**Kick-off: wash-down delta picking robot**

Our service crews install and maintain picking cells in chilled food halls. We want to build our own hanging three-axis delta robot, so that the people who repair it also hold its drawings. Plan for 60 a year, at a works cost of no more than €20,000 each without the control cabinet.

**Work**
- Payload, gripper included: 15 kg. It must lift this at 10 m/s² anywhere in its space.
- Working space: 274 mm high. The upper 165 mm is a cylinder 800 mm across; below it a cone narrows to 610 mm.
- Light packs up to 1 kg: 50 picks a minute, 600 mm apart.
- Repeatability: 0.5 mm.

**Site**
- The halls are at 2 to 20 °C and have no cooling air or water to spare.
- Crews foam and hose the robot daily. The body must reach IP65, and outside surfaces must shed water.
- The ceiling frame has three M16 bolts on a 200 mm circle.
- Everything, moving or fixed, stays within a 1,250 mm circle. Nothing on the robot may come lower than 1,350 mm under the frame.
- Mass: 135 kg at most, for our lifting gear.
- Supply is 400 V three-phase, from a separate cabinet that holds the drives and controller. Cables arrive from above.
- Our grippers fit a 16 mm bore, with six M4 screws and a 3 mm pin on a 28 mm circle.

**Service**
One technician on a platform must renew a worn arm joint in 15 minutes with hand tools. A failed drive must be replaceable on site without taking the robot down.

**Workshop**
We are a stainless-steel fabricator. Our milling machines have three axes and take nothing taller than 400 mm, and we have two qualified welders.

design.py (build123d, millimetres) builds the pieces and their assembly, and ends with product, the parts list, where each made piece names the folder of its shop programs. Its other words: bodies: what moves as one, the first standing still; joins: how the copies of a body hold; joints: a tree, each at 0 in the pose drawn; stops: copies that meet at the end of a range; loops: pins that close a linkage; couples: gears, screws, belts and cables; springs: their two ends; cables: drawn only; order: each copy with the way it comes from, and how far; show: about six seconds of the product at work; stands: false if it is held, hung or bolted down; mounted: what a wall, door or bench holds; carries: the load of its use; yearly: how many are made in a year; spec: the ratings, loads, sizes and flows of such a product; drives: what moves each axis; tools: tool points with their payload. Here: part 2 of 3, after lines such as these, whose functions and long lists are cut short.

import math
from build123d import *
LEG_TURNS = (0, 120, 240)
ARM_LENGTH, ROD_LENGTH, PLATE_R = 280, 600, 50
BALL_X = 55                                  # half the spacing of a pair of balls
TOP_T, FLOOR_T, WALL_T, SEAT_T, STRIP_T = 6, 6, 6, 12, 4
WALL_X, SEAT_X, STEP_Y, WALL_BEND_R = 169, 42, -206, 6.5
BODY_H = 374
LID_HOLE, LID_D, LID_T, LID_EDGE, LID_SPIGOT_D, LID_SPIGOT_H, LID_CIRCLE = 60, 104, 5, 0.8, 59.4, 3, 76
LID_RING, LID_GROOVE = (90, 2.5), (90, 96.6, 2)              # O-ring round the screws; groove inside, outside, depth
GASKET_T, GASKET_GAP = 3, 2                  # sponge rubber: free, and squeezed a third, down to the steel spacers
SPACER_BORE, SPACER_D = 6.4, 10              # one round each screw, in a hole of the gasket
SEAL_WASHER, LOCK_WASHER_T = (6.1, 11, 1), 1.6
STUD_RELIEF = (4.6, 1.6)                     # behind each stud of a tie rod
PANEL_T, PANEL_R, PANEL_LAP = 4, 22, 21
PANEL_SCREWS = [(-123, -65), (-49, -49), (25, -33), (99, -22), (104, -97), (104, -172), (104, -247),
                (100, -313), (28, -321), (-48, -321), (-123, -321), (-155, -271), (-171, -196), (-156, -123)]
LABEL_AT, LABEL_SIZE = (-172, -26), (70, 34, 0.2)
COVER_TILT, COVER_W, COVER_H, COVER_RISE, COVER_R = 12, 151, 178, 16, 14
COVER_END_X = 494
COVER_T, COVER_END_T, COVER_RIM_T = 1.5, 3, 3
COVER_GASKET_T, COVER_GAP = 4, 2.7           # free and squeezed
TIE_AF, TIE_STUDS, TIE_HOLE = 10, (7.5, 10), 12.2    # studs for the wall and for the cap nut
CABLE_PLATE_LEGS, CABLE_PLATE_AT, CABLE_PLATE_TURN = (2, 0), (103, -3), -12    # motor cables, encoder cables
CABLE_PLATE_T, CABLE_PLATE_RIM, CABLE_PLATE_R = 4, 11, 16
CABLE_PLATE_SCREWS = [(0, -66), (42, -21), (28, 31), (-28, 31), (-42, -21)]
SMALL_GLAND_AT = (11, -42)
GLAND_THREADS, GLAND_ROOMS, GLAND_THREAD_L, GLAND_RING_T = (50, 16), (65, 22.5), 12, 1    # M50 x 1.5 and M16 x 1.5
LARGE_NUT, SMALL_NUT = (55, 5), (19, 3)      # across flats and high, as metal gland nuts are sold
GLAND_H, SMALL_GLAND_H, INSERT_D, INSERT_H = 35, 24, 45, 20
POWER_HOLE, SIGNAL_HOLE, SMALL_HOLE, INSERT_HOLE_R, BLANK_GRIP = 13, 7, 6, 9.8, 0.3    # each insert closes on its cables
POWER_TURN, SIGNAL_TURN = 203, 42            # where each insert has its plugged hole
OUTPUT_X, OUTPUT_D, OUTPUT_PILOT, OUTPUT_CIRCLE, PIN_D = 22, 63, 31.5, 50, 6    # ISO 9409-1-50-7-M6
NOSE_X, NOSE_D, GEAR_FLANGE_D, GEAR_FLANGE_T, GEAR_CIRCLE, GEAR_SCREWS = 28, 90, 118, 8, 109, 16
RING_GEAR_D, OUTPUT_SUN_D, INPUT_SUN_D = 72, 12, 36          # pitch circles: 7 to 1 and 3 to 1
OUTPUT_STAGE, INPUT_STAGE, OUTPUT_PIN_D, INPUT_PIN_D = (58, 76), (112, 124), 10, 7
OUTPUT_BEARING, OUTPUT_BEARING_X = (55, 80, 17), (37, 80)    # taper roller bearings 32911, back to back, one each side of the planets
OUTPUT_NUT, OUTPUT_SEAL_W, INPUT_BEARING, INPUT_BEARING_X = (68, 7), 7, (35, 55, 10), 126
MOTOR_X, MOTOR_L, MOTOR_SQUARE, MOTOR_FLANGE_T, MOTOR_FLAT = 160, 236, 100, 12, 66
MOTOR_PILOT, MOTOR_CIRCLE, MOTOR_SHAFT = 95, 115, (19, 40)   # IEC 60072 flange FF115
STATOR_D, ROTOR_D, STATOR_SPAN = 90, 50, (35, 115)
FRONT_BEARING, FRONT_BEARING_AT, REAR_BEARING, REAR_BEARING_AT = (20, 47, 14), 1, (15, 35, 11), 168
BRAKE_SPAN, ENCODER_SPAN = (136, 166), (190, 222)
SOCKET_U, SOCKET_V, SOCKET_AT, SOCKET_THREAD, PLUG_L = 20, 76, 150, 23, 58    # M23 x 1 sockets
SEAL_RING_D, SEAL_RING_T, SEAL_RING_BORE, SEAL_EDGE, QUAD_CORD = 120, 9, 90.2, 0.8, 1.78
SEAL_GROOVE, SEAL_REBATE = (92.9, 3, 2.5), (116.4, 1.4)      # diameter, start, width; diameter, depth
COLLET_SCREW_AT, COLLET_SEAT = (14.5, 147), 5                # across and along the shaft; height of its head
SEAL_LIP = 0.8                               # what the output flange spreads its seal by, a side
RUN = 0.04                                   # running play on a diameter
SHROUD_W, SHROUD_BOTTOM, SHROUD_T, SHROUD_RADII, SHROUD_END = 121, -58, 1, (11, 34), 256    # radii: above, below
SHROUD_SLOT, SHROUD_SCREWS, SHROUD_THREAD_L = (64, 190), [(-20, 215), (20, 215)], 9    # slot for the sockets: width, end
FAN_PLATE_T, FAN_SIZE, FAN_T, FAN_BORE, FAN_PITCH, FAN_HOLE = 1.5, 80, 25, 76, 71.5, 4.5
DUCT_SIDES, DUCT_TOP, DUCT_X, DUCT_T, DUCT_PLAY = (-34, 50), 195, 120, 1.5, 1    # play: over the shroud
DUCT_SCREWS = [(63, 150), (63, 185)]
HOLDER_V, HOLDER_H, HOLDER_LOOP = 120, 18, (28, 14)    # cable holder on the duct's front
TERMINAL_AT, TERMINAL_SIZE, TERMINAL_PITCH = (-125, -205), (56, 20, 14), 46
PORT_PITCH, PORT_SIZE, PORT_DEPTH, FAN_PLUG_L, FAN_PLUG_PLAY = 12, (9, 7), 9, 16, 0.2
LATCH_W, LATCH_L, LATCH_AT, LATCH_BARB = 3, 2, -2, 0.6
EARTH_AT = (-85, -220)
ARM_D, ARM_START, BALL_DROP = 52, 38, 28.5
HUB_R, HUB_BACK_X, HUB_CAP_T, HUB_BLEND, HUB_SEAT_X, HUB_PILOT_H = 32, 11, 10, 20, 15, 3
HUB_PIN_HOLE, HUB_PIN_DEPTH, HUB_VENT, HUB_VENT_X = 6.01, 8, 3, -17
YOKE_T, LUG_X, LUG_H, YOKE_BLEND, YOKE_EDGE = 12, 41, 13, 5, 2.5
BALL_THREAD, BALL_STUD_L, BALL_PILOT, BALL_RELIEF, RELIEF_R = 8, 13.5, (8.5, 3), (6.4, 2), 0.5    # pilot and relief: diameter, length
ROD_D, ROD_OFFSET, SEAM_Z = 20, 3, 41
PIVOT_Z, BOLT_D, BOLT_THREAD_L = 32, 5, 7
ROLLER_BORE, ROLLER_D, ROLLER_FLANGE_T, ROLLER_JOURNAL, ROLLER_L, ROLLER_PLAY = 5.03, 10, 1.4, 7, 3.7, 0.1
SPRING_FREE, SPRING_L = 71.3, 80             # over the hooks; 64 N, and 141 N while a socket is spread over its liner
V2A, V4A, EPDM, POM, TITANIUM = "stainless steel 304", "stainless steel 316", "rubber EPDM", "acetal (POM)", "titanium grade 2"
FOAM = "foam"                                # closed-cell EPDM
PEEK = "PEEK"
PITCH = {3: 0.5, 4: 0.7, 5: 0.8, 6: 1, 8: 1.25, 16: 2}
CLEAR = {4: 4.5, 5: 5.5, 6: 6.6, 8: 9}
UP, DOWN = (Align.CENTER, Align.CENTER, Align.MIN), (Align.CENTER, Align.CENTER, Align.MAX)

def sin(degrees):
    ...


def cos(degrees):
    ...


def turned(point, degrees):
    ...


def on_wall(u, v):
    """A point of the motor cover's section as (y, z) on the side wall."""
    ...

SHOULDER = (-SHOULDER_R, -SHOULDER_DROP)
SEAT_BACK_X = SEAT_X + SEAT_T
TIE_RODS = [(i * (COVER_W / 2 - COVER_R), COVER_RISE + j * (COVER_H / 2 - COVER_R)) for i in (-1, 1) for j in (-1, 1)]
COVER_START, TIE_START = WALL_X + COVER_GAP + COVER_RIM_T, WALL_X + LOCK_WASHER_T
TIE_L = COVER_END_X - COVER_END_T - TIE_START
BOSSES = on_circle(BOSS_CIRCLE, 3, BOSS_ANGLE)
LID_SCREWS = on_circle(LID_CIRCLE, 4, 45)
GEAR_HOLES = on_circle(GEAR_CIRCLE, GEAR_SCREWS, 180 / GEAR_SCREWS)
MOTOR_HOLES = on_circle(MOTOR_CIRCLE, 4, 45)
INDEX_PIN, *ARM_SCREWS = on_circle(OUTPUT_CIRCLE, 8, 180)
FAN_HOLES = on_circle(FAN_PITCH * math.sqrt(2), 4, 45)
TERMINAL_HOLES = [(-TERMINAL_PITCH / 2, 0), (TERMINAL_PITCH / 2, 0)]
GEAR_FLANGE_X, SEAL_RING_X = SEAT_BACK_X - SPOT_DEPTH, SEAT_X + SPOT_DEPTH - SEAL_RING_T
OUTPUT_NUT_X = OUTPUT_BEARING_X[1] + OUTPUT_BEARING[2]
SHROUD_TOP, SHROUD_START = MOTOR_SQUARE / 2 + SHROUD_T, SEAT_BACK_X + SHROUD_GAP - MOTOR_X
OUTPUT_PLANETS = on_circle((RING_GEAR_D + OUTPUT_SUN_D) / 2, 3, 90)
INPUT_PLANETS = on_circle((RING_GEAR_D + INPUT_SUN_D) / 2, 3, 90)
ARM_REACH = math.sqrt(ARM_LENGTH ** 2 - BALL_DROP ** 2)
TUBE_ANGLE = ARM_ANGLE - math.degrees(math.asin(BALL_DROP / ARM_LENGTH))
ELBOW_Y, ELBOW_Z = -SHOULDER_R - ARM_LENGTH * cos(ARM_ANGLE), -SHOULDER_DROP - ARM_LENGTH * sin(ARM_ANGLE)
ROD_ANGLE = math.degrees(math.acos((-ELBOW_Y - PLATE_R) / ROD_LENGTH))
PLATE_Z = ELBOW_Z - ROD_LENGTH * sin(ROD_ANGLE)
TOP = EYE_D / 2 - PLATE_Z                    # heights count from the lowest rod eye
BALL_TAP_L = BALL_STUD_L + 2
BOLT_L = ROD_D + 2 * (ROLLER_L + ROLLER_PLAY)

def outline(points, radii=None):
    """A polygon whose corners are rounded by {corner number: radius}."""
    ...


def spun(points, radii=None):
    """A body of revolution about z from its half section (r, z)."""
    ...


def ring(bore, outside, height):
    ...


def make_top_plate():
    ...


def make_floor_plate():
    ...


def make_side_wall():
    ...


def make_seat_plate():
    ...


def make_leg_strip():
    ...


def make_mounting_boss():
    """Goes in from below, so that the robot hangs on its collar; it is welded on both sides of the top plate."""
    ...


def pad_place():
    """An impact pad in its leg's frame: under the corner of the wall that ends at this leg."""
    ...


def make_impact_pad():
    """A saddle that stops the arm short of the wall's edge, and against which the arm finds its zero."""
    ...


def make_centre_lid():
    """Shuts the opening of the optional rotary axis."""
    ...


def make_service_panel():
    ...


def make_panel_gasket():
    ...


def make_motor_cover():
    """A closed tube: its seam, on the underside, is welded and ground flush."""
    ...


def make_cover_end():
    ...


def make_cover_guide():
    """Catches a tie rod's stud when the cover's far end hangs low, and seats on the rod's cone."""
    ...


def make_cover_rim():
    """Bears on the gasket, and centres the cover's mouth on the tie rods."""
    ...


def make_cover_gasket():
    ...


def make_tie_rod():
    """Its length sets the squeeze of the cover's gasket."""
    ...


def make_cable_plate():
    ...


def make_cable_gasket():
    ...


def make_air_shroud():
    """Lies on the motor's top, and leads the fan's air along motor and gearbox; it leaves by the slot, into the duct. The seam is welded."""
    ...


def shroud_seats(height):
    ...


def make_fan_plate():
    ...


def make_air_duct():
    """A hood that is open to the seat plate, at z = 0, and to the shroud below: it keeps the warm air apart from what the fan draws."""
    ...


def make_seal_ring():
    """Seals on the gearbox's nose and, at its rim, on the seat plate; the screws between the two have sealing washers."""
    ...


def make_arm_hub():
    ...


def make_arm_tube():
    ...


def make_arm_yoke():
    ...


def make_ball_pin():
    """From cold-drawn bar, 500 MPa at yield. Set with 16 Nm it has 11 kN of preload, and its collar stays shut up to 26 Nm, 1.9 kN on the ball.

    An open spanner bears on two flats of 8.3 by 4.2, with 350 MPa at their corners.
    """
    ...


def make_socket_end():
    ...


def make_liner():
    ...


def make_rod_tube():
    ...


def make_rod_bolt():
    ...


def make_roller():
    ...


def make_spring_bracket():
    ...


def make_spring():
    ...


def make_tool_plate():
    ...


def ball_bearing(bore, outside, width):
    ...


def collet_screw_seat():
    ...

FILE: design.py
def make_gearbox_housing():
    nose, body, adapter = (NOSE_D - RUN) / 2, MOTOR_PILOT / 2, MOTOR_X - 22
    seat, ring_gear, collet = OUTPUT_BEARING[1] / 2, RING_GEAR_D / 2, INPUT_BEARING[1] / 2
    front_end, rear, fast = OUTPUT_BEARING_X[0] + OUTPUT_BEARING[2], OUTPUT_BEARING_X[1], INPUT_STAGE[0] - 6
    with BuildPart() as housing:
        add(spun([(0, NOSE_X), (nose - 1, NOSE_X), (nose, NOSE_X + 2), (nose, GEAR_FLANGE_X), (GEAR_FLANGE_D / 2, GEAR_FLANGE_X),
                  (GEAR_FLANGE_D / 2, GEAR_FLANGE_X + GEAR_FLANGE_T), (body, GEAR_FLANGE_X + GEAR_FLANGE_T), (body, adapter), (0, adapter)]))
        with BuildSketch(Plane.XY.offset(adapter)):
            RectangleRounded(MOTOR_SQUARE, MOTOR_SQUARE, 9)
        extrude(amount=MOTOR_X - adapter)
        add(spun([(0, NOSE_X), (seat, NOSE_X), (seat, front_end), (ring_gear, front_end), (ring_gear, rear), (seat, rear), (seat, fast),
                  (ring_gear, fast), (ring_gear, INPUT_BEARING_X - 1), (collet, INPUT_BEARING_X - 1),
                  (collet, MOTOR_X - 4), (body, MOTOR_X - 4), (body, MOTOR_X), (0, MOTOR_X)]), mode=Mode.SUBTRACT)
        with Locations((0, 0, GEAR_FLANGE_X + GEAR_FLANGE_T)), Locations(*GEAR_HOLES):
            Hole(5 / 2, GEAR_FLANGE_T)
        with Locations((0, 0, MOTOR_X)), Locations(*MOTOR_HOLES):
            Hole(8 / 2, 17)
        with Locations(collet_screw_seat()):
            Cylinder(5.5, MOTOR_SQUARE, align=UP, mode=Mode.SUBTRACT)    # way for the key
    return housing.part


def make_gearbox_output():
    """The flange and the carrier of the slow stage, with a journal on each side of its planets."""
    r, journal, (start, end), tail = OUTPUT_D / 2, OUTPUT_BEARING[0] / 2, OUTPUT_STAGE, OUTPUT_NUT_X + OUTPUT_NUT[1] + 1
    with BuildPart() as output:
        add(spun([(0, OUTPUT_X + 6), (OUTPUT_PILOT / 2, OUTPUT_X + 6), (OUTPUT_PILOT / 2, OUTPUT_X), (r - 0.5, OUTPUT_X), (r, OUTPUT_X + 0.5),
                  (r, OUTPUT_BEARING_X[0] - RUN), (journal, OUTPUT_BEARING_X[0] - RUN), (journal, tail), (journal - 6, tail),
                  (journal - 6, end + 5), (OUTPUT_SUN_D / 2 + 1, end + 5), (OUTPUT_SUN_D / 2 + 1, start), (0, start)]))
        with Locations((0, 0, start)), Locations(*OUTPUT_PLANETS):
            Cylinder((RING_GEAR_D - OUTPUT_SUN_D) / 4 + 1, end - start, align=UP, mode=Mode.SUBTRACT)
            Cylinder(OUTPUT_PIN_D / 2, end - start, align=UP)
        with Locations((0, 0, OUTPUT_X)):
            with Locations(*ARM_SCREWS):
                Cylinder(6 / 2, 13, align=UP, mode=Mode.SUBTRACT)
            with Locations(INDEX_PIN):
                Cylinder(PIN_D / 2, 6, align=UP, mode=Mode.SUBTRACT)
    return output.part


def make_gearbox_carrier():
    """The carrier of the fast stage, with the sun of the slow one."""
    with BuildPart() as carrier:
        add(spun([(0, OUTPUT_STAGE[0] + RUN), (OUTPUT_SUN_D / 2 - RUN, OUTPUT_STAGE[0] + RUN), (OUTPUT_SUN_D / 2 - RUN, INPUT_STAGE[0] - 5),
                  (RING_GEAR_D / 2 - RUN, INPUT_STAGE[0] - 5), (RING_GEAR_D / 2 - RUN, INPUT_STAGE[0]), (0, INPUT_STAGE[0])]))
        with Locations((0, 0, INPUT_STAGE[0])), Locations(*INPUT_PLANETS):
            Cylinder(INPUT_PIN_D / 2, INPUT_STAGE[1] - INPUT_STAGE[0], align=UP)
    return carrier.part


def make_gearbox_input():
    """The sun of the fast stage, with the collet that grips the motor's shaft."""
    sun, journal, shaft = INPUT_SUN_D / 2 - RUN, INPUT_BEARING[0] / 2, MOTOR_SHAFT[0] / 2
    behind, bottom = INPUT_BEARING_X + INPUT_BEARING[2] + RUN, MOTOR_X - MOTOR_SHAFT[1] - 1
    with BuildPart() as part:
        add(spun([(0, INPUT_STAGE[0] + RUN), (sun, INPUT_STAGE[0] + RUN), (sun, INPUT_BEARING_X - RUN),
                  (journal, INPUT_BEARING_X - RUN), (journal, behind),
                  (journal + 4, behind), (journal + 4, MOTOR_X - 6), (shaft, MOTOR_X - 6), (shaft, bottom), (0, bottom)]))
        with Locations((journal, 0, behind + 2)):
            Box(2 * journal, 1.5, 20, align=UP, mode=Mode.SUBTRACT)
        with Locations(collet_screw_seat()):
            Cylinder(4.6, 20, align=UP, mode=Mode.SUBTRACT)
            Cylinder(CLEAR[5] / 2, COLLET_SEAT, align=DOWN, mode=Mode.SUBTRACT)
            Cylinder(5 / 2, 30, align=DOWN, mode=Mode.SUBTRACT)
    return part.part


def make_output_planet():
    return ring(OUTPUT_PIN_D, (RING_GEAR_D - OUTPUT_SUN_D) / 2 - 2 * RUN, OUTPUT_STAGE[1] - OUTPUT_STAGE[0])


def make_input_planet():
    return ring(INPUT_PIN_D, (RING_GEAR_D - INPUT_SUN_D) / 2 - 2 * RUN, INPUT_STAGE[1] - INPUT_STAGE[0])


def make_output_bearing():
    """Cone, rollers and cup as one ring: the cone's back lies at z = 0, and the cup's back at the other end."""
    inner, outer, width = (OUTPUT_BEARING[0] + RUN) / 2, OUTPUT_BEARING[1] / 2, OUTPUT_BEARING[2]
    return spun([(inner, 0), (inner + 6.5, 0), (inner + 6.5, 1), (outer - 2, 3), (outer, 3), (outer, width), (outer - 5, width),
                 (outer - 5, width - 1), (inner, width - 1)])


def make_output_nut():
    """Preloads the two bearings against the ring gear's shoulders, and so holds the flange along its axis."""
    outside, height = OUTPUT_NUT
    with BuildPart() as part:
        add(ring(OUTPUT_BEARING[0], outside, height))
        with PolarLocations(outside / 2, 4):
            Box(5, 7, height, align=UP, mode=Mode.SUBTRACT)
    return part.part


def make_input_bearing():
    return ball_bearing(*INPUT_BEARING)


def make_output_seal():
    lip, seat, width = OUTPUT_D / 2 - SEAL_LIP, OUTPUT_BEARING[1] / 2, OUTPUT_SEAL_W
    return spun([(lip, 0), (seat, 0), (seat, width), (seat - 2, width), (seat - 2, 2), (lip + 2.5, 2), (lip + 2.5, width - 2), (lip, width - 2)])


# Bought servo motor, with z back from its flange

def make_motor_housing():
    bore, front, rear = STATOR_D / 2, FRONT_BEARING[1] / 2, REAR_BEARING[1] / 2
    front_end, rear_end = FRONT_BEARING_AT + FRONT_BEARING[2], REAR_BEARING_AT + REAR_BEARING[2]
    with BuildPart() as housing:
        with BuildSketch():
            RectangleRounded(MOTOR_SQUARE, MOTOR_SQUARE, 9)
        extrude(amount=MOTOR_L)
        with BuildSketch(Plane.XY.offset(MOTOR_FLANGE_T)), GridLocations(MOTOR_SQUARE + MOTOR_FLAT, MOTOR_SQUARE + MOTOR_FLAT, 2, 2):
            RectangleRounded(MOTOR_SQUARE, MOTOR_SQUARE, 6)
        extrude(amount=MOTOR_L, mode=Mode.SUBTRACT)
        with Locations(*shroud_seats(MOTOR_SQUARE / 2)):
            Hole(5 / 2, SHROUD_THREAD_L)
        with Locations((0, 0, MOTOR_FLANGE_T)), Locations(*MOTOR_HOLES):
            Hole(CLEAR[8] / 2, MOTOR_FLANGE_T)
        Cylinder((MOTOR_PILOT - RUN) / 2, 3.5, align=DOWN)
        add(spun([(0, -4), (11, -4), (11, FRONT_BEARING_AT), (front, FRONT_BEARING_AT), (front, front_end + 2),
                  (bore, front_end + 2), (bore, BRAKE_SPAN[1]),
                  (rear, BRAKE_SPAN[1]), (rear, rear_end), (9, rear_end), (9, ENCODER_SPAN[0]), (bore - 5, ENCODER_SPAN[0]), (bore - 5, MOTOR_L - 4),
                  (0, MOTOR_L - 4)]), mode=Mode.SUBTRACT)
        for u in (-SOCKET_U, SOCKET_U):      # angled sockets for power and encoder
            with Locations((u, (MOTOR_SQUARE / 2 + SOCKET_V) / 2, SOCKET_AT + 10)):
                Box(SOCKET_THREAD, SOCKET_V - MOTOR_SQUARE / 2, 28, align=UP)
            with Locations((u, SOCKET_V, SOCKET_AT + 10)):
                Cylinder(13, 28, align=UP)
            with Locations((u, SOCKET_V, SOCKET_AT)):
                Cylinder(SOCKET_THREAD / 2, 10, align=UP)
    return housing.part


def make_motor_stator():
    bore, r, (start, end) = ROTOR_D / 2 + 0.6, STATOR_D / 2, STATOR_SPAN
    return spun([(bore, start), (bore + 3, start), (bore + 3, start - 15), (r - 5, start - 15), (r - 5, start), (r, start),
                 (r, end), (r - 5, end), (r - 5, end + 15), (bore + 3, end + 15), (bore + 3, end), (bore, end)], {2: 4, 3: 4, 8: 4, 9: 4})


def make_motor_rotor():
    shaft, front, rear, (start, end) = MOTOR_SHAFT[0] / 2, FRONT_BEARING[0] / 2, REAR_BEARING[0] / 2, STATOR_SPAN
    a, b, tail = FRONT_BEARING_AT + FRONT_BEARING[2] + RUN, REAR_BEARING_AT - RUN, ENCODER_SPAN[1] - 6
    return spun([(0, -MOTOR_SHAFT[1]), (shaft - 0.8, -MOTOR_SHAFT[1]), (shaft, 0.8 - MOTOR_SHAFT[1]), (shaft, 0), (front, 0),
                 (front, a), (12.5, a), (12.5, start),
                 (ROTOR_D / 2, start), (ROTOR_D / 2, end), (front, end), (front, b), (rear, b), (rear, ENCODER_SPAN[0] - 2),
                 (4, ENCODER_SPAN[0] - 2), (4, tail), (0, tail)])


def make_front_bearing():
    return ball_bearing(*FRONT_BEARING)


def make_rear_bearing():
    return ball_bearing(*REAR_BEARING)


def make_motor_brake():
    """Coil body, armature and pressure plate."""
    hub, (start, end) = FRONT_BEARING[0] / 2 + 0.5, BRAKE_SPAN
    return spun([(hub, start), (40, start), (40, start + 4), (34, start + 4), (34, start + 8), (40, start + 8), (40, end), (20, end),
                 (20, start + 12), (hub, start + 12)])


def make_motor_encoder():
    start, end = ENCODER_SPAN
    return spun([(4.2, start), (29, start), (29, start + 3), (25, start + 3), (25, end), (0, end), (0, end - 5), (4.2, end - 5)])


def motor_plug(r):
    """M23 plug, with z from the floor of its coupling nut's mouth toward the socket."""
    mouth = SOCKET_THREAD / 2
    return spun([(0, 0), (mouth, 0), (mouth, 9), (13, 9), (13, -12), (r, -12), (r, 20 - PLUG_L), (r - 3, 9 - PLUG_L), (0, 9 - PLUG_L)])


def make_power_plug():
    return motor_plug(12)


def make_encoder_plug():
    return motor_plug(10.5)


# Other bought parts

def make_fan():
    with BuildPart() as fan:
        with BuildSketch():
            RectangleRounded(FAN_SIZE, FAN_SIZE, 4)
            Circle(FAN_BORE / 2, mode=Mode.SUBTRACT)
            with Locations(*FAN_HOLES):
                Circle(FAN_HOLE / 2, mode=Mode.SUBTRACT)
        extrude(amount=FAN_T)
        Cylinder(16, FAN_T - 2, align=UP)
        with PolarLocations(0, 2, angular_range=180):
            Box(FAN_BORE + 2, 4, 2.5, align=UP)
        with Locations((0, 0, 13)), PolarLocations(24.5, 7):
            Box(23, 20, 1.2, rotation=(50, 0, 0))
    return fan.part


def make_fan_clip():
    shank, grip = FAN_HOLE / 2 - 0.05, FAN_T + FAN_PLATE_T
    with BuildPart() as clip:
        add(spun([(0, 1.5), (4, 1.5), (4, 0), (shank, 0), (shank, -grip), (shank + 0.5, -grip), (1.4, -grip - 4), (0, -grip - 4)]))
        with Locations((0, 0, 14 - grip)):
            Box(1.6, 8, 20, align=DOWN, mode=Mode.SUBTRACT)
    return clip.part


def make_cable_holder():
    """A barbed foot, a stand-off and a tie round the two motor cables and the fan's lead."""
    shank, (length, width) = CLEAR[6] / 2 - 0.05, HOLDER_LOOP
    with BuildPart() as holder:
        add(spun([(0, HOLDER_H - width / 2), (shank, HOLDER_H - width / 2), (shank, 1.5), (6, 1.5), (6, 0), (shank, 0), (shank, -DUCT_T),
                  (shank + 0.5, -DUCT_T), (2.2, -DUCT_T - 4), (0, -DUCT_T - 4)]))
        with Locations((0, 0, HOLDER_H - width / 2 - 2.5)):
            Box(3.5, 14, 20, align=DOWN, mode=Mode.SUBTRACT)
        with BuildSketch(Plane.XZ), Locations((0, HOLDER_H)):
            SlotOverall(length + 2.4, width + 2.4)
            SlotOverall(length, width, mode=Mode.SUBTRACT)
        extrude(amount=2.4, both=True)
    return holder.part


def port_outline(play=0):
    """One corner is cut off, so that a plug fits one way only."""
    with BuildSketch() as sketch:
        Rectangle(PORT_SIZE[0] - play, PORT_SIZE[1] - play)
        chamfer(sketch.vertices().sort_by_distance((*PORT_SIZE, 0))[0], 2)
    return sketch.sketch


def ports():
    """The block's sockets, with z outward: the supply's above, the three fans' below."""
    y, z = TERMINAL_SIZE[1] / 2, TERMINAL_SIZE[2] / 2
    return [Plane((i * PORT_PITCH, side * y, z), x_dir=(-side, 0, 0), z_dir=(0, side, 0)) for i, side in ((1, 1), (-1, -1), (0, -1), (1, -1))]


def make_terminal_block():
    with BuildPart() as block:
        Box(*TERMINAL_SIZE, align=UP)
        with Locations(*TERMINAL_HOLES):
            Hole(CLEAR[4] / 2)
        with BuildSketch(*ports()):
            add(port_outline())
        extrude(amount=-PORT_DEPTH, mode=Mode.SUBTRACT)
        with Locations(*ports()), Locations((0, TERMINAL_SIZE[2] / 2, LATCH_AT)):
            Box(LATCH_W + 0.4, TERMINAL_SIZE[2], LATCH_L + 0.4, align=DOWN, mode=Mode.SUBTRACT)
    return block.part


def make_fan_plug():
    """Its latch springs into a window of the block, and lets go when its tail is pressed."""
    top, catch = (PORT_SIZE[1] - FAN_PLUG_PLAY) / 2, LATCH_AT - FAN_PLUG_PLAY / 2
    with BuildPart() as plug:
        with BuildSketch(Plane.XY.offset(-PORT_DEPTH)):
            add(port_outline(FAN_PLUG_PLAY))
        extrude(amount=FAN_PLUG_L)
        chamfer(plug.edges().group_by(Axis.Z)[0], 0.5)
        with Locations((0, top - 1.6, 1.5 - PORT_DEPTH)):
            Box(PORT_SIZE[0], 1.6, FAN_PLUG_L, align=UP, mode=Mode.SUBTRACT)
        with BuildSketch(Plane.YZ):
            add(outline([(top, catch), (top, catch - LATCH_L), (top + LATCH_BARB, catch - 0.3), (top + LATCH_BARB, catch)]))
        extrude(amount=LATCH_W / 2, both=True)
    return plug.part


def make_earth_lug():
    with BuildPart() as lug:
        with BuildSketch():
            Circle(6)
            with Locations((0, 10)):
                Rectangle(7, 20)
            Circle(3.2, mode=Mode.SUBTRACT)
        extrude(amount=1)
        with Locations(Plane((0, 12, 3), z_dir=(0, 1, 0))):
            Cylinder(3, 10, align=UP)
    return lug.part


def hexagon(across, start, height):
    """A hexagon with its corners turned off."""
    r, corner = across / 2, across / 2 / cos(30) + 0.01
    lead = min((corner - r) * 0.6, height / 4)
    with BuildPart() as part:
        with BuildSketch(Plane.XY.offset(start)):
            RegularPolygon(r, 6, major_radius=False)
        extrude(amount=height)
        add(spun([(0, start), (r - 0.05, start), (corner, start + lead), (corner, start + height - lead), (r - 0.05, start + height),
                  (0, start + height)]), mode=Mode.INTERSECT)
    return part.part

def gland_body(thread, across, height, mouth):
    """A body with a low hexagon, a turn of bare thread over it, and a domed cap nut with six flats of its own."""
    r, cap, base, nut_start = across / 2 * 1.08, across / 2 * 1.02, 0.2 * height, 0.32 * height
    with BuildPart() as body:
        add(spun([(0, -GLAND_THREAD_L), (thread / 2, -GLAND_THREAD_L), (thread / 2, 0), (r, 0), (r, base), (thread / 2, base), (thread / 2, nut_start),
                  (cap, nut_start), (cap, 0.7 * height), (mouth / 2 + 0.7, height), (0, height)], {8: 0.4 * height}))
        for flats, start, end in ((across, 0, base), (0.96 * across, nut_start, height)):
            with BuildSketch(Plane.XY.offset(start)):
                Circle(across)
                RegularPolygon(flats / 2, 6, major_radius=False, mode=Mode.SUBTRACT)
            extrude(amount=end - start, mode=Mode.SUBTRACT)
    return body.part


def make_large_gland():
    with BuildPart() as gland:
        add(gland_body(GLAND_THREADS[0], 55, GLAND_H, INSERT_D + 1))
        with Locations((0, 0, GLAND_H)):
            Hole(INSERT_D / 2, INSERT_H)
        Hole(20)
    return gland.part


def gland_insert(hole):
    """Each hole is slit to the rim, so that a cable goes in with its plug on; the slits are shut as fitted and not drawn."""
    with BuildPart() as insert:
        Cylinder(INSERT_D / 2, INSERT_H, align=DOWN)
        with PolarLocations(INSERT_HOLE_R, 4):
            Hole(hole / 2)
    return insert.part


def make_power_insert():
    return gland_insert(POWER_HOLE)


def make_signal_insert():
    return gland_insert(SIGNAL_HOLE)


def blanking_plug(hole):
    r = (hole + BLANK_GRIP) / 2
    return spun([(0, 0), (r, 0), (r, 1 - INSERT_H), (r - 1, -INSERT_H), (0, -INSERT_H)])


def make_power_blank():
    return blanking_plug(POWER_HOLE)


def make_signal_blank():
    return blanking_plug(SIGNAL_HOLE)


def make_small_gland():
    with BuildPart() as gland:
        add(gland_body(GLAND_THREADS[1], 19, SMALL_GLAND_H, 14))
        with Locations((0, 0, SMALL_GLAND_H)):
            Hole(6.5, 10)
        Hole(5)
    return gland.part


def make_small_insert():
    return ring(SMALL_HOLE, 13, 10)


def make_large_gland_ring():
    return ring(GLAND_THREADS[0], 55, GLAND_RING_T)


def make_small_gland_ring():
    return ring(GLAND_THREADS[1], 19, GLAND_RING_T)


def nut(thread, across, height):
    with BuildPart() as part:
        add(hexagon(across, 0, height))
        Hole(thread / 2)
    return part.part


def make_large_lock_nut():
    return nut(GLAND_THREADS[0], *LARGE_NUT)


def make_small_lock_nut():
    return nut(GLAND_THREADS[1], *SMALL_NUT)


def make_earth_nut():
    return nut(6, 10, 5.2)


def make_cap_nut():
    with BuildPart() as cap:
        add(hexagon(10, 0, 9))
        Cylinder(6 / 2, 7, align=UP, mode=Mode.SUBTRACT)
    return cap.part


def shank(size, length):
    lead = min(0.6, 0.12 * size)
    return [(0, -length), (size / 2 - lead, -length), (size / 2, lead - length), (size / 2, 0)]


def hex_screw(size, length):
    across, height = {5: (8, 3.5), 6: (10, 4)}[size]
    with BuildPart() as screw:
        add(hexagon(across, 0, height))
        add(spun([*shank(size, length), (0, 0)]))
    return screw.part


def socket_screw(size, length, head, key, key_depth):
    with BuildPart() as screw:
        add(spun([*shank(size, length), *head, (0, head[-1][1])]))
        with BuildSketch(Plane.XY.offset(head[-1][1])):
            RegularPolygon(key / 2, 6, major_radius=False)
        extrude(amount=-key_depth, mode=Mode.SUBTRACT)
    return screw.part


def cap_screw(size, length):
    r, key = {3: (2.75, 2.5), 4: (3.5, 3), 5: (4.25, 4), 6: (5, 5), 8: (6.5, 6)}[size]
    return socket_screw(size, length, [(r, 0), (r, 0.9 * size), (0.9 * r, size)], key, 0.55 * size)


def make_sealed_screw():
    return hex_screw(6, 16)


def make_earth_bolt():
    return hex_screw(6, 30)


def make_gearbox_screw():
    return hex_screw(5, 30)


def make_arm_screw():
    return cap_screw(6, 16)


def make_collet_screw():
    return cap_screw(5, 16)


def make_motor_screw():
    return cap_screw(8, 25)


def make_terminal_screw():
    return cap_screw(4, 20)


def make_shroud_screw():
    return cap_screw(5, 8)


def make_duct_screw():
    return cap_screw(5, 10)


def make_roller_screw():
    return cap_screw(3, 6)


def make_index_pin():
    return spun([(0, 0), (2.4, 0), (3, 0.6), (3, 11.4), (2.4, 12), (0, 12)])


def make_sealing_washer():
    return ring(*SEAL_WASHER)


def make_gasket_spacer():
    return ring(SPACER_BORE, SPACER_D, GASKET_GAP)


def make_vent_plug():
    r = HUB_VENT / 2
    return spun([(0, 0), (r - 0.3, 0), (r, 0.3), (r, HUB_CAP_T - 0.3), (r - 0.3, HUB_CAP_T), (0, HUB_CAP_T)])


def make_lock_washer():
    return ring(6.1, 10, LOCK_WASHER_T)


def make_gearbox_washer():
    return ring(5.1, 9, 1)


def make_earth_washer():
    return ring(6.4, 12, 1.6)


def make_roller_washer():
    return ring(3.2, 7, 0.5)


def quad_ring(bore):
    """A four-lobed ring with its middle plane at z = 0."""
    lobe = QUAD_CORD / 4 * 0.9
    with BuildPart() as part:
        with BuildSketch(Plane.XZ), Locations(((bore + QUAD_CORD) / 2, 0)):
            Rectangle(QUAD_CORD - lobe, QUAD_CORD - lobe - 0.1)
            with GridLocations(QUAD_CORD - 2 * lobe, QUAD_CORD - 2 * lobe, 2, 2):
                Circle(lobe)
        revolve(axis=Axis.Z)
    return part.part


def make_nose_seal():
    return quad_ring(SEAL_GROOVE[0] - 2 * QUAD_CORD)


def make_face_seal():
    return quad_ring(SEAL_REBATE[0])


def make_lid_seal():
    with BuildPart() as part:
        Torus((LID_RING[0] + LID_RING[1]) / 2, LID_RING[1] / 2)
    return part.part


def make_rating_label():
    with BuildPart() as label:
        with BuildSketch():
            RectangleRounded(*LABEL_SIZE[:2], 2)
        extrude(amount=LABEL_SIZE[2])
    return label.part


# Places
HOUSING = Pos(0, 0, TOP)
LEGS = [HOUSING * Rot(0, 0, a) for a in LEG_TURNS]
ACROSS = Plane.YZ.location                   # lays a piece's z along the shoulder axis
FLIP = Rot(180, 0, 0)
SIDES = [leg * ACROSS for leg in LEGS]
DRIVES = [side * Pos(*SHOULDER) * Rot(0, 0, COVER_TILT) for side in SIDES]
MOTORS = [drive * Pos(0, 0, MOTOR_X) for drive in DRIVES]
FANS = [motor * Pos(0, 0, SHROUD_END + FAN_PLATE_T) for motor in MOTORS]
OUTPUT_BEARINGS = [drive * place for drive in DRIVES for place in (Pos(0, 0, OUTPUT_BEARING_X[0]), Pos(0, 0, OUTPUT_NUT_X) * FLIP)]
DUCTS = [drive * Pos(0, 0, SEAT_BACK_X) for drive in DRIVES]
HOLDERS = [drive * Pos(0, HOLDER_V, DUCT_X) for drive in DRIVES]
TERMINAL = SIDES[CABLE_PLATE_LEGS[1]] * Pos(*TERMINAL_AT, SEAT_BACK_X)
PORTS = [TERMINAL * port.location for port in ports()]
EARTH = SIDES[CABLE_PLATE_LEGS[0]] * Pos(*EARTH_AT, SEAT_BACK_X)
LID = HOUSING * Pos(0, 0, -BODY_H)
CABLE_PLATES = [LEGS[k] * Pos(*CABLE_PLATE_AT) * Rot(0, 0, CABLE_PLATE_TURN) for k in CABLE_PLATE_LEGS]
LARGE_GLANDS = [plate * Pos(0, 0, GASKET_GAP + CABLE_PLATE_T + GLAND_RING_T) for plate in CABLE_PLATES]
SMALL_GLANDS = [gland * Pos(*SMALL_GLAND_AT) for gland in LARGE_GLANDS]
INSERTS = [gland * Pos(0, 0, GLAND_H) * Rot(0, 0, a) for gland, a in zip(LARGE_GLANDS, (POWER_TURN, SIGNAL_TURN))]
PANEL_SPACERS = [side * Pos(*p, WALL_X) for side in SIDES for p in PANEL_SCREWS]
PLATE_SPACERS = [plate * Pos(*p) for plate in CABLE_PLATES for p in CABLE_PLATE_SCREWS]
SEALED = [*[spacer * Pos(0, 0, GASKET_GAP + PANEL_T) for spacer in PANEL_SPACERS],
          *[spacer * Pos(0, 0, GASKET_GAP + CABLE_PLATE_T) for spacer in PLATE_SPACERS],
          *[LID * Pos(*p, -LID_T) * FLIP for p in LID_SCREWS]]
TIES = [drive * Pos(*p) for drive in DRIVES for p in TIE_RODS]
GEAR_SEATS = [drive * Pos(*p, SEAL_RING_X) * FLIP for drive in DRIVES for p in GEAR_HOLES]
ARMS = [leg * Pos(0, *SHOULDER) * Rot(TUBE_ANGLE, 0, 0) for leg in LEGS]
OUTPUTS = [arm * ACROSS for arm in ARMS]
YOKES = [arm * Pos(0, -ARM_REACH, 0) * Rot(90, 0, 0) for arm in ARMS]
PLATE = HOUSING * Pos(0, 0, PLATE_Z)
PAIRS = [leg * Pos(0, ELBOW_Y, ELBOW_Z) * Rot(-90 - ROD_ANGLE, 0, 0) for leg in LEGS]
RODS = [pair * Rot(0, 0, a) * Pos(BALL_X, 0, 0) for pair in PAIRS for a in (0, 180)]
SOCKETS = [rod * end for rod in RODS for end in (Pos(), Pos(0, 0, ROD_LENGTH) * FLIP)]      # elbow end, plate end
PIVOTS = [socket * Pos(0, 0, PIVOT_Z) for socket in SOCKETS]
ROLLERS = [pivot * Rot(a, 0, 0) * Pos(0, 0, ROD_D / 2 + ROLLER_PLAY / 2) for pivot in PIVOTS for a in (90, -90)]
BOLT_ENDS = [pivot * Rot(a, 0, 0) * Pos(0, 0, BOLT_L / 2) for pivot in PIVOTS for a in (90, -90)]
SPRINGS = [pair * Pos(-SPRING_L / 2, 0, z) * Rot(0, 90, 0) for pair in PAIRS for z in (PIVOT_Z, ROD_LENGTH - PIVOT_Z)]
BALL_PINS = [*[yoke * Pos(side * LUG_X, -BALL_DROP, 0) * Rot(0, side * 90, 0) for yoke in YOKES for side in (1, -1)],
             *[PLATE * Rot(0, 0, a) * Pos(side * LUG_X, -PLATE_R, 0) * Rot(0, side * 90, 0) for a in LEG_TURNS for side in (1, -1)]]


def copies(piece, places, shift=Pos()):
    return [place * shift * piece for place in places]


def along(distance):
    return Pos(0, 0, distance)


if __name__ == "__main__":
    assembly = Compound(children=[
        HOUSING * along(-TOP_T) * make_top_plate(),  # Top plate-1
        LID * make_floor_plate(),  # Floor plate-1
        *copies(make_side_wall(), LEGS),  # Side wall
        *copies(make_seat_plate(), SIDES, along(SEAT_X)),  # Seat plate
        *copies(make_leg_strip(), SIDES, along(SEAT_BACK_X)),  # Leg strip
        *copies(make_mounting_boss(), [HOUSING * Pos(*p) for p in BOSSES]),  # Mounting boss
        *copies(make_impact_pad(), LEGS, pad_place()),  # Impact pad
        LID * make_centre_lid(),  # Centre lid-1
        LID * along(LID_RING[1] / 2 - LID_GROOVE[2]) * make_lid_seal(),  # Lid seal-1
        SIDES[2] * Pos(*LABEL_AT, WALL_X) * make_rating_label(),  # Rating label-1
        *copies(make_panel_gasket(), SIDES, along(WALL_X + GASKET_GAP - GASKET_T)),  # Panel gasket
        *copies(make_gasket_spacer(), [*PANEL_SPACERS, *PLATE_SPACERS]),  # Gasket spacer
        *copies(make_service_panel(), SIDES, along(WALL_X + GASKET_GAP)),  # Service panel
        *copies(make_cover_gasket(), DRIVES, along(WALL_X)),  # Cover gasket
        *copies(make_cover_rim(), DRIVES, along(WALL_X + COVER_GAP)),  # Cover rim
        *copies(make_motor_cover(), DRIVES, along(COVER_START)),  # Motor cover
        *copies(make_cover_end(), DRIVES, along(COVER_END_X - COVER_END_T)),  # Cover end
        *copies(make_cover_guide(), TIES, along(COVER_END_X - COVER_END_T)),  # Cover guide
        *copies(make_tie_rod(), TIES, along(TIE_START)),  # Tie rod
        *copies(make_sealing_washer(), [*SEALED, *[tie * along(COVER_END_X) for tie in TIES]]),  # Sealing washer
        *copies(make_sealed_screw(), SEALED, along(SEAL_WASHER[2])),  # Sealed screw
        *copies(make_lock_washer(), [*[tie * along(WALL_X) for tie in TIES], EARTH * along(9.4)]),  # Lock washer
        *copies(make_cap_nut(), TIES, along(COVER_END_X + SEAL_WASHER[2])),  # Cap nut
        *copies(make_cable_gasket(), CABLE_PLATES, along(GASKET_GAP - GASKET_T)),  # Cable gasket
        *copies(make_cable_plate(), CABLE_PLATES, along(GASKET_GAP)),  # Cable plate
        *copies(make_large_gland(), LARGE_GLANDS),  # Large gland
        *copies(make_large_gland_ring(), LARGE_GLANDS, FLIP),  # Large gland ring
        *copies(make_large_lock_nut(), LARGE_GLANDS, along(-GLAND_RING_T - CABLE_PLATE_T) * FLIP),  # Large lock nut
        INSERTS[0] * make_power_insert(),  # Power insert-1
        INSERTS[1] * make_signal_insert(),  # Signal insert-1
        INSERTS[0] * Pos(INSERT_HOLE_R, 0) * make_power_blank(),  # Power blank-1
        INSERTS[1] * Pos(INSERT_HOLE_R, 0) * make_signal_blank(),  # Signal blank-1
        *copies(make_small_gland(), SMALL_GLANDS),  # Small gland
        *copies(make_small_insert(), SMALL_GLANDS, along(SMALL_GLAND_H) * FLIP),  # Small insert
        *copies(make_small_gland_ring(), SMALL_GLANDS, FLIP),  # Small gland ring
        *copies(make_small_lock_nut(), SMALL_GLANDS, along(-GLAND_RING_T - CABLE_PLATE_T) * FLIP),  # Small lock nut
        *copies(make_air_shroud(), MOTORS),  # Air shroud
        *copies(make_fan_plate(), MOTORS, along(SHROUD_END)),  # Fan plate
        *copies(make_shroud_screw(), [motor * seat for motor in MOTORS for seat in shroud_seats(SHROUD_TOP)]),  # Shroud screw
        *copies(make_fan(), FANS),  # Fan
        *copies(make_fan_clip(), [fan * Pos(*p, FAN_T) for fan in FANS for p in FAN_HOLES]),  # Fan clip
        *copies(make_air_duct(), DUCTS),  # Air duct
        *copies(make_duct_screw(), [duct * Pos(*p, DUCT_T) for duct in DUCTS for p in DUCT_SCREWS]),  # Duct screw
        *copies(make_cable_holder(), HOLDERS),  # Cable holder
        TERMINAL * make_terminal_block(),  # Terminal block-1
        *copies(make_fan_plug(), PORTS),  # Fan plug
        *copies(make_terminal_screw(), [TERMINAL * Pos(*p, TERMINAL_SIZE[2]) for p in TERMINAL_HOLES]),  # Terminal screw
        EARTH * along(-SEAT_T) * FLIP * make_earth_bolt(),  # Earth bolt-1
        *copies(make_earth_nut(), [EARTH, EARTH * along(11)]),  # Earth nut
        *copies(make_earth_washer(), [EARTH * along(5.2), EARTH * along(7.8)]),  # Earth washer
        EARTH * along(6.8) * make_earth_lug(),  # Earth lug-1
        *copies(make_seal_ring(), DRIVES, along(SEAL_RING_X)),  # Seal ring
        *copies(make_nose_seal(), DRIVES, along(SEAL_RING_X + SEAL_GROOVE[1] + SEAL_GROOVE[2] / 2)),  # Nose seal
        *copies(make_face_seal(), DRIVES, along(SEAL_RING_X + SEAL_RING_T - SEAL_REBATE[1] + QUAD_CORD / 2)),  # Face seal
        *copies(make_gearbox_washer(), GEAR_SEATS),  # Gearbox washer
        *copies(make_gearbox_screw(), GEAR_SEATS, along(1)),  # Gearbox screw
        *copies(make_gearbox_housing(), DRIVES),  # Gearbox housing
        *copies(make_output_seal(), DRIVES, along(NOSE_X)),  # Output seal
        *copies(make_output_bearing(), OUTPUT_BEARINGS),  # Output bearing
        *copies(make_gearbox_output(), OUTPUTS),  # Gearbox output
        *copies(make_output_nut(), OUTPUTS, along(OUTPUT_NUT_X + RUN)),  # Output nut
        *copies(make_output_planet(), [output * Pos(*p, OUTPUT_STAGE[0]) for output in OUTPUTS for p in OUTPUT_PLANETS]),  # Output planet
        *copies(make_gearbox_carrier(), DRIVES),  # Gearbox carrier
        *copies(make_input_planet(), [drive * Pos(*p, INPUT_STAGE[0]) for drive in DRIVES for p in INPUT_PLANETS]),  # Input planet
        *copies(make_input_bearing(), DRIVES, along(INPUT_BEARING_X)),  # Input bearing
        *copies(make_gearbox_input(), DRIVES),  # Gearbox input
        *copies(make_collet_screw(), DRIVES, collet_screw_seat()),  # Collet screw
        *copies(make_motor_housing(), MOTORS),  # Motor housing
        *copies(make_motor_stator(), MOTORS),  # Motor stator
        *copies(make_motor_rotor(), MOTORS),  # Motor rotor
        *copies(make_front_bearing(), MOTORS, along(FRONT_BEARING_AT)),  # Front bearing
        *copies(make_rear_bearing(), MOTORS, along(REAR_BEARING_AT)),  # Rear bearing
        *copies(make_motor_brake(), MOTORS),  # Motor brake
        *copies(make_motor_encoder(), MOTORS),  # Motor encoder
        *copies(make_motor_screw(), [motor * Pos(*p, MOTOR_FLANGE_T) for motor in MOTORS for p in MOTOR_HOLES]),  # Motor screw
        *copies(make_power_plug(), MOTORS, Pos(-SOCKET_U, SOCKET_V, SOCKET_AT)),  # Power plug
        *copies(make_encoder_plug(), MOTORS, Pos(SOCKET_U, SOCKET_V, SOCKET_AT)),  # Encoder plug
        *copies(make_arm_hub(), ARMS),  # Arm hub
        *copies(make_arm_tube(), ARMS, Pos(0, -ARM_START, 0) * Rot(90, 0, 0)),  # Arm tube
        *copies(make_arm_yoke(), YOKES),  # Arm yoke
        *copies(make_vent_plug(), ARMS, Pos(HUB_VENT_X, HUB_CAP_T - ARM_START, 0) * Rot(90, 0, 0)),  # Vent plug
        *copies(make_index_pin(), OUTPUTS, Pos(*INDEX_PIN, OUTPUT_X - 6)),  # Index pin
        *copies(make_arm_screw(), [output * Pos(*p, HUB_SEAT_X) for output in OUTPUTS for p in ARM_SCREWS], FLIP),  # Arm screw
        *copies(make_ball_pin(), BALL_PINS),  # Ball pin
        *copies(make_rod_tube(), RODS, Pos(ROD_OFFSET, 0, SEAM_Z)),  # Rod tube
        *copies(make_socket_end(), SOCKETS),  # Socket end
        *copies(make_liner(), SOCKETS, ACROSS),  # Liner
        *copies(make_rod_bolt(), PIVOTS, Rot(90, 0, 0)),  # Rod bolt
        *copies(make_roller(), ROLLERS),  # Roller
        *copies(make_roller_washer(), BOLT_ENDS),  # Roller washer
        *copies(make_roller_screw(), BOLT_ENDS, along(0.5)),  # Roller screw
        *copies(make_spring_bracket(), PIVOTS),  # Spring bracket
        *copies(make_spring(), SPRINGS),  # Spring
        PLATE * make_tool_plate(),  # Tool plate-1
    ])


# The product

def own(name, k, count=1):
    """The copies of a piece that belong to the k-th leg, rod or joint."""
    return [f"{name}-{k * count + i + 1}" for i in range(count)]


def one(name, k):
    return f"{name}-{k + 1}"


def span(name, first, count):
    return [f"{name}-{first + i + 1}" for i in range(count)]


def at(place, *point):
    return [round(v, 4) for v in (place * Pos(*point)).position]


def way(place, *direction):
    return [round(v, 6) for v in (place * Pos(*direction)).position - place.position]


def put(names, place=HOUSING, direction=(0, 0, 1), travel=40):
    return {"put": names, "from": way(place, *direction), "travel": travel}


def reach_in(names, k):
    """In through the service opening, down into the leg, and onto the seat plate."""
    return {"put": names, "path": [way(SIDES[k], 0, 0, 2), way(SIDES[k], 95, 115, 0), way(SIDES[k], 0, 0, 130)]}


def made(folder, material, finish, **more):
    return {"folder": folder, "material": material, "finish": finish, **more}


def bought(name, material, finish, grams, **more):
    return {"bought": name, "material": material, "finish": finish, "grams": grams, **more}


def standard(name, finish="stainless steel"):
    return {"bought": name, "finish": finish}


def thread(male, d, pitch, start, end, where=(0, 0)):
    return {"male": male, "d": d, "pitch": pitch, "from": [*where, start], "to": [*where, end]}


def pin_threads(places):
    """The threads for the ball pins whose shoulders lie at these places."""
    return [{"male": False, "d": BALL_THREAD, "pitch": PITCH[BALL_THREAD], "from": at(p, 0, 0, -BALL_PILOT[1] - 1), "to": at(p, 0, 0, -BALL_TAP_L)}
            for p in places]


def cable(d, finish, *stations):
    return {"d": d, "finish": finish, "through": [["frame", at(place, *point), way(place, *direction)] for place, point, direction in stations]}


def down_the_duct(k, u):
    """Down the duct's front, and through its holder."""
    return [(HOLDERS[k], (u, v, HOLDER_H), (0, -1, 0)) for v in (DUCT_TOP - HOLDER_V, 0)]


def motor_cables(home, holes, d, finish, u, drop):
    """From the gland over leg `home`: to that leg, through the next one's window, and across the middle to the last."""
    insert, down, plug = INSERTS[CABLE_PLATE_LEGS.index(home)], (0, 0, -1), SOCKET_AT + 9 - PLUG_L
    held, bend = math.copysign(HOLDER_LOOP[0] / 2 - d / 2 - 1, u), HOLDER_V - SOCKET_V
    ways = [[(LEGS[home], (115, -70, -drop - 25), (0.2, -1, -0.7))],
            [(LEGS[(home + 1) % 3], (SEAT_X, -115 + u / 2, -drop), (1, -0.25, -0.35))],
            [(LEGS[(home + 2) % 3], (45, -10, -drop - 20), (1, -0.7, -0.35)), (LEGS[(home + 2) % 3], (115, -95, -drop - 40), (0.3, -1, -0.4))]]
    for i, (hole, middle) in enumerate(zip(holes, ways)):
        k, x, v = (home + i) % 3, *turned((INSERT_HOLE_R, 0), hole)
        yield cable(d, finish, (insert, (x, v, -2), down), (insert, (x, v, -GLAND_H - 25), down), *middle, *down_the_duct(k, held),
                    *[(HOLDERS[k], (held, -bend * sin(a), HOLDER_H + bend * (1 - cos(a))), (0, -cos(a), sin(a))) for a in (45, 90)],
                    (MOTORS[k], (u, SOCKET_V, plug), (0, 0, 1)))


def fan_cables():
    """To the terminal block; from there each lead goes with its motor's cables, between their plugs and over the shroud."""
    gland, tail, over = SMALL_GLANDS[1], (0, 0, FAN_PLUG_L - PORT_DEPTH), SHROUD_TOP + 5
    yield cable(SMALL_HOLE, "#77797c plastic", (gland, (0, 0, SMALL_GLAND_H - 2), (0, 0, -1)), (gland, (0, 0, -40), (0, 0, -1)),
                (PORTS[0], (0, 14, 44), (0, -0.4, -1)), (PORTS[0], tail, (0, 0, -1)))
    crossings = [[(LEGS[0], (85, -150, -242), (1, -0.6, 0))],
                 *[[(LEGS[0], (66, -80, height), (0, 1, 0)), (LEGS[0], middle, heading), (LEGS[k], (SEAT_BACK_X, -50, -248), (1, -0.8, 0)),
                    (LEGS[k], (90, -150, -242), (0.6, -1, 0))]
                   for k, height, middle, heading in ((1, -244, (60, 5, -250), (0, 1, 0)), (2, -238, (0, -5, -250), (-1, 0.2, 0)))]]
    for k, crossing in enumerate(crossings):
        yield cable(3, "black plastic", (PORTS[k + 1], tail, (0, 0, 1)), *crossing, *down_the_duct(k, 3),
                    (DRIVES[k], (0, over + 10, WALL_X + HOLDER_H), (0, 0, 1)), (MOTORS[k], (0, over, SOCKET_AT), (0, 0, 1)),
                    (FANS[k], (0, over, 0), (0, 0, 1)), (FANS[k], (0, FAN_SIZE / 2, FAN_T - 7), (0, -1, 0)))


BLASTED, POLISHED, BLUE, SEAL = "#9b9b9d bead-blasted stainless steel", "polished stainless steel", "#1f5f9e plastic", "black rubber"
IVORY, BEIGE = "#d9d6c8 plastic", "#a39470 plastic"
GEARBOX = "planetary gearbox, size 010 with flange output, two stages, 21 to 1, 140 Nm rated, 225 Nm peak, 300 Nm tilting"
MOTOR = "servo motor 100 mm, 400 V, 5.2 Nm, 18 Nm peak, 6000 rpm, with 24 V brake, temperature sensor and multi-turn encoder"
LARGE_GLAND, SMALL_GLAND = "cable gland M50x1.5, PVDF, IP68", "cable gland M16x1.5, PVDF, IP68"
GEARBOX_PARTS = {"Gearbox housing": 1, "Output seal": 1, "Output bearing": 2, "Gearbox output": 1, "Output nut": 1, "Output planet": 3,
                 "Gearbox carrier": 1, "Input planet": 3, "Input bearing": 1, "Gearbox input": 1}
MOTOR_PARTS = ("Motor housing", "Motor stator", "Motor rotor", "Front bearing", "Rear bearing", "Motor brake", "Motor encoder")
PANEL_COUNT = 3 * len(PANEL_SCREWS)
THREE, X, Z = range(3), (1, 0, 0), (0, 0, 1)

pieces = {
    "Top plate": made("top_plate", V2A, BLASTED),
    "Floor plate": made("floor_plate", V2A, BLASTED),
    "Side wall": made("side_wall", V2A, BLASTED, threads=[{"male": False, "d": 6, "pitch": 1, "from": [WALL_X, *on_wall(*p)],
                                                           "to": [WALL_X - WALL_T, *on_wall(*p)]} for p in TIE_RODS]),
    "Seat plate": made("seat_plate", V2A, BLASTED),
    "Leg strip": made("leg_strip", V2A, BLASTED),
    "Mounting boss": made("mounting_boss", V2A, "stainless steel"),
    "Impact pad": made("impact_pad", V2A, BLASTED),
    "Centre lid": made("centre_lid", V2A, "stainless steel"),
    "Service panel": made("service_panel", V2A, "brushed stainless steel"),
    "Panel gasket": made("panel_gasket", FOAM, SEAL),
    "Motor cover": made("motor_cover", V2A, BLASTED),
    "Cover end": made("cover_end", V2A, BLASTED),
    "Cover guide": made("cover_guide", V2A, BLASTED),
    "Cover rim": made("cover_rim", V2A, BLASTED),
    "Cover gasket": made("cover_gasket", FOAM, SEAL),
    "Tie rod": made("tie_rod", V2A, "stainless steel",
                    threads=[thread(True, 6, 1, -STUD_RELIEF[1], -TIE_STUDS[0]), thread(True, 6, 1, TIE_L + STUD_RELIEF[1], TIE_L + TIE_STUDS[1])]),
    "Cable plate": made("cable_plate", V2A, "brushed stainless steel"),
    "Cable gasket": made("cable_gasket", FOAM, SEAL),
    "Air shroud": made("air_shroud", V2A, "stainless steel"),
    "Fan plate": made("fan_plate", V2A, "stainless steel"),
    "Air duct": made("air_duct", V2A, "stainless steel"),
    "Seal ring": made("seal_ring", V4A, "stainless steel"),
    "Arm hub": made("arm_hub", V4A, "stainless steel"),
    "Arm tube": made("arm_tube", V4A, POLISHED),
    "Arm yoke": made("arm_yoke", V4A, POLISHED, threads=pin_threads(YOKES[0].inverse() * pin for pin in BALL_PINS[:2])),
    "Ball pin": made("ball_pin", V4A, POLISHED,
                     threads=[thread(True, BALL_THREAD, PITCH[BALL_THREAD], -BALL_PILOT[1] - BALL_RELIEF[1], -BALL_STUD_L)]),
    "Rod tube": made("rod_tube", V4A, POLISHED),
    "Socket end": made("socket_end", V4A, POLISHED),
    "Liner": made("liner", PEEK, BLUE),
    "Rod bolt": made("rod_bolt", V4A, "stainless steel"),
    "Roller": made("roller", POM, BLUE),
    "Spring bracket": made("spring_bracket", V4A, "stainless steel"),
    "Spring": made("spring", V2A, "stainless steel"),

    "Tool plate": made("tool_plate", TITANIUM, "titanium", threads=pin_threads(PLATE.inverse() * pin for pin in BALL_PINS[6:])),
    "Gearbox housing": bought(GEARBOX, "steel", "#173a6b paint", 2500,
                              threads=[thread(False, 5, 0.8, GEAR_FLANGE_X, GEAR_FLANGE_X + GEAR_FLANGE_T, p) for p in GEAR_HOLES]
                              + [thread(False, 8, 1.25, MOTOR_X, MOTOR_X - 17, p) for p in MOTOR_HOLES]),
    "Output seal": bought(GEARBOX, "rubber FKM", SEAL, 15),
    "Output bearing": bought(GEARBOX, "bearing steel 100Cr6", "steel", 270),
    "Gearbox output": bought(GEARBOX, "stainless steel", "steel", 1080, threads=[thread(False, 6, 1, OUTPUT_X, OUTPUT_X + 13, p) for p in ARM_SCREWS]),
    "Output nut": bought(GEARBOX, "steel", "steel", 65),
    "Output planet": bought(GEARBOX, "steel", "steel", 88),
    "Gearbox carrier": bought(GEARBOX, "steel", "steel", 210),
    "Input planet": bought(GEARBOX, "steel", "steel", 20),
    "Input bearing": bought(GEARBOX, "bearing steel 100Cr6", "steel", 75),
    "Gearbox input": bought(GEARBOX, "steel", "steel", 290,
                            threads=[{"male": False, "d": 5, "pitch": 0.8, "from": at(collet_screw_seat(), 0, 0, -6),
                                      "to": at(collet_screw_seat(), 0, 0, -19)}]),
    "Motor housing": bought(MOTOR, "aluminium", "black paint", 1600,
                            threads=[thread(True, SOCKET_THREAD, 1, SOCKET_AT + 10, SOCKET_AT, (u, SOCKET_V)) for u in (-SOCKET_U, SOCKET_U)]
                            + [{"male": False, "d": 5, "pitch": 0.8, "from": at(p, 0, 0, 0), "to": at(p, 0, 0, -SHROUD_THREAD_L)}
                               for p in shroud_seats(MOTOR_SQUARE / 2)]),
    "Motor stator": bought(MOTOR, "steel and copper", "copper", 2700),
    "Motor rotor": bought(MOTOR, "steel", "steel", 1500),
    "Front bearing": bought(MOTOR, "bearing steel 100Cr6", "steel", 106),
    "Rear bearing": bought(MOTOR, "bearing steel 100Cr6", "steel", 45),
    "Motor brake": bought(MOTOR, "steel", "blackened steel", 700),
    "Motor encoder": bought(MOTOR, "aluminium", "aluminium", 150),
    "Power plug": bought("M23 power plug, 8 poles, keyed, 630 V 30 A", "zinc", "nickel", 110, threads=[thread(False, SOCKET_THREAD, 1, 9, 0)]),
    "Encoder plug": bought("M23 signal plug, 12 poles, keyed", "zinc", "nickel", 95, threads=[thread(False, SOCKET_THREAD, 1, 9, 0)]),
    "Fan": bought("fan 80 x 80 x 25, 24 V 5 W, 120 m3/h, 170 Pa, ball bearings, for air to 85 C, with stall alarm", "PBT-GF30", "black plastic", 130),
    "Fan clip": bought("push-in fan clip for 4.5 holes, 26.5 grip", "PA6", "white plastic", 1, flexible=True),
    "Cable holder": bought("push-in stand-off clip with cable tie, for 6.6 holes, 1.5 grip", "PA6", "white plastic", 2),
    "Terminal block": bought("pluggable distribution block, four keyed three-pole sockets, 24 V 10 A", "PA6 V0", "grey plastic", 25),
    "Fan plug": bought("keyed power plug with latch, 3 poles, 24 V 5 A", "PA6 V0", "white plastic", 2),
    "Earth lug": bought("ring cable lug M6, 6 mm2", "copper", "tin", 3),
    "Large gland": bought(LARGE_GLAND, "PVDF", IVORY, 70, threads=[thread(True, GLAND_THREADS[0], 1.5, 0, -GLAND_THREAD_L)]),
    "Power insert": bought(LARGE_GLAND, "TPE", BEIGE, 24),
    "Signal insert": bought(LARGE_GLAND, "TPE", BEIGE, 32),
    "Power blank": bought("blanking plug 13 mm", "PA6", "dark grey plastic", 3),
    "Signal blank": bought("blanking plug 7 mm", "PA6", "dark grey plastic", 1),
    "Large lock nut": bought("stainless gland lock nut M50x1.5", V2A, "stainless steel", 26, threads=[thread(False, GLAND_THREADS[0], 1.5, 0, LARGE_NUT[1])]),
    "Small gland": bought(SMALL_GLAND, "PVDF", IVORY, 9, threads=[thread(True, GLAND_THREADS[1], 1.5, 0, -GLAND_THREAD_L)]),
    "Small insert": bought(SMALL_GLAND, "TPE", BEIGE, 1),
    "Small lock nut": bought("stainless gland lock nut M16x1.5", V2A, "stainless steel", 3, threads=[thread(False, GLAND_THREADS[1], 1.5, 0, SMALL_NUT[1])]),
    "Large gland ring": bought("flat sealing ring for M50 glands", "LDPE", IVORY, 0.5),
    "Small gland ring": bought("flat sealing ring for M16 glands", "LDPE", IVORY, 0.1),
    "Rating label": bought("self-adhesive rating label 70 x 34", "PET", "white plastic", 1),
    "Lid seal": {**standard("ORING 90x2.5", SEAL), "material": EPDM},
    "Nose seal": bought("four-lobed seal ring 88.62x1.78", EPDM, SEAL, 1),
    "Face seal": bought("four-lobed seal ring 114.02x1.78", EPDM, SEAL, 1),
    "Sealing washer": bought("bonded sealing washer M6, stainless with EPDM lip", V4A, "stainless steel", 0.5),
    "Lock washer": bought("lock washer DIN 7980 M6, stainless", V4A, "stainless steel", 0.6),
    "Gearbox washer": bought("bonded sealing washer M5, stainless with EPDM lip", V4A, "stainless steel", 0.3),
    "Gasket spacer": bought("spacer ring 6.4 x 10 x 2, stainless", V2A, "stainless steel", 0.7),
    # Set with 5 Nm, 4 kN, on steel all the way: washer, plate, spacer and wall. Thread locker holds it, and seals its through hole a second time
    "Sealed screw": standard("ISO4017 M6x16"),
    "Cap nut": bought("cap nut DIN 917 M6, stainless", V4A, "stainless steel", 4.5, threads=[thread(False, 6, 1, 0, 7)]),
    "Gearbox screw": standard("ISO4017 M5x30"),
    # Ti-6Al-4V, 830 MPa at yield, set with 12 Nm: 11.5 kN each, so that the flange carries 300 Nm by friction alone
    "Arm screw": {**standard("ISO4762 M6x16", "titanium"), "material": "titanium grade 5"},
    "Motor screw": standard("ISO4762 M8x25"),
    "Collet screw": standard("ISO4762 M5x16", "blackened steel"),
    "Terminal screw": standard("ISO4762 M4x20"),
    "Shroud screw": standard("ISO4762 M5x8"),
    "Duct screw": standard("ISO4762 M5x10"),
    "Roller screw": standard("ISO4762 M3x6"),
    "Roller washer": standard("ISO7089 M3"),
    "Index pin": standard("ISO2338 6x12"),
    "Vent plug": {**standard("ISO2338 3x10"), "material": V4A},
    "Earth bolt": standard("ISO4017 M6x30"),
    "Earth nut": standard("ISO4032 M6"),
    "Earth washer": standard("ISO7089 M6"),
}

# Rod j is 2 * leg + side; socket s is 2 * rod + end; spring p is 2 * leg + end.
ROD_NAMES = [f"rod {k + 1}{side}" for k in THREE for side in "ab"]
END_NAMES = ("upper", "lower")
# Ball pins, cap nuts and the sealed, arm, gearbox, motor, shroud, duct and roller screws are set with food-grade thread locker;
bodies = {"frame": ["Top plate-1"], "plate": ["Tool plate-1", *span("Ball pin", 6, 6)]}
joints, stops, loops, couples, drives, joins, springs = [], [], [], [], [], [["Rating label-1", "Side wall-3", "glue"]], []
joins += [["Power blank-1", "Power insert-1", "press"], ["Signal blank-1", "Signal insert-1", "press"]]
joins += [[plug, "Terminal block-1", "snap"] for plug in span("Fan plug", 0, 4)]
# The flat gaskets have a self-adhesive back and their spacers are bonded on, so that all come off with their plates
joins += [[one("Panel gasket", k), one("Service panel", k), "glue"] for k in THREE]
joins += [[one("Cable gasket", i), one("Cable plate", i), "glue"] for i in range(2)]
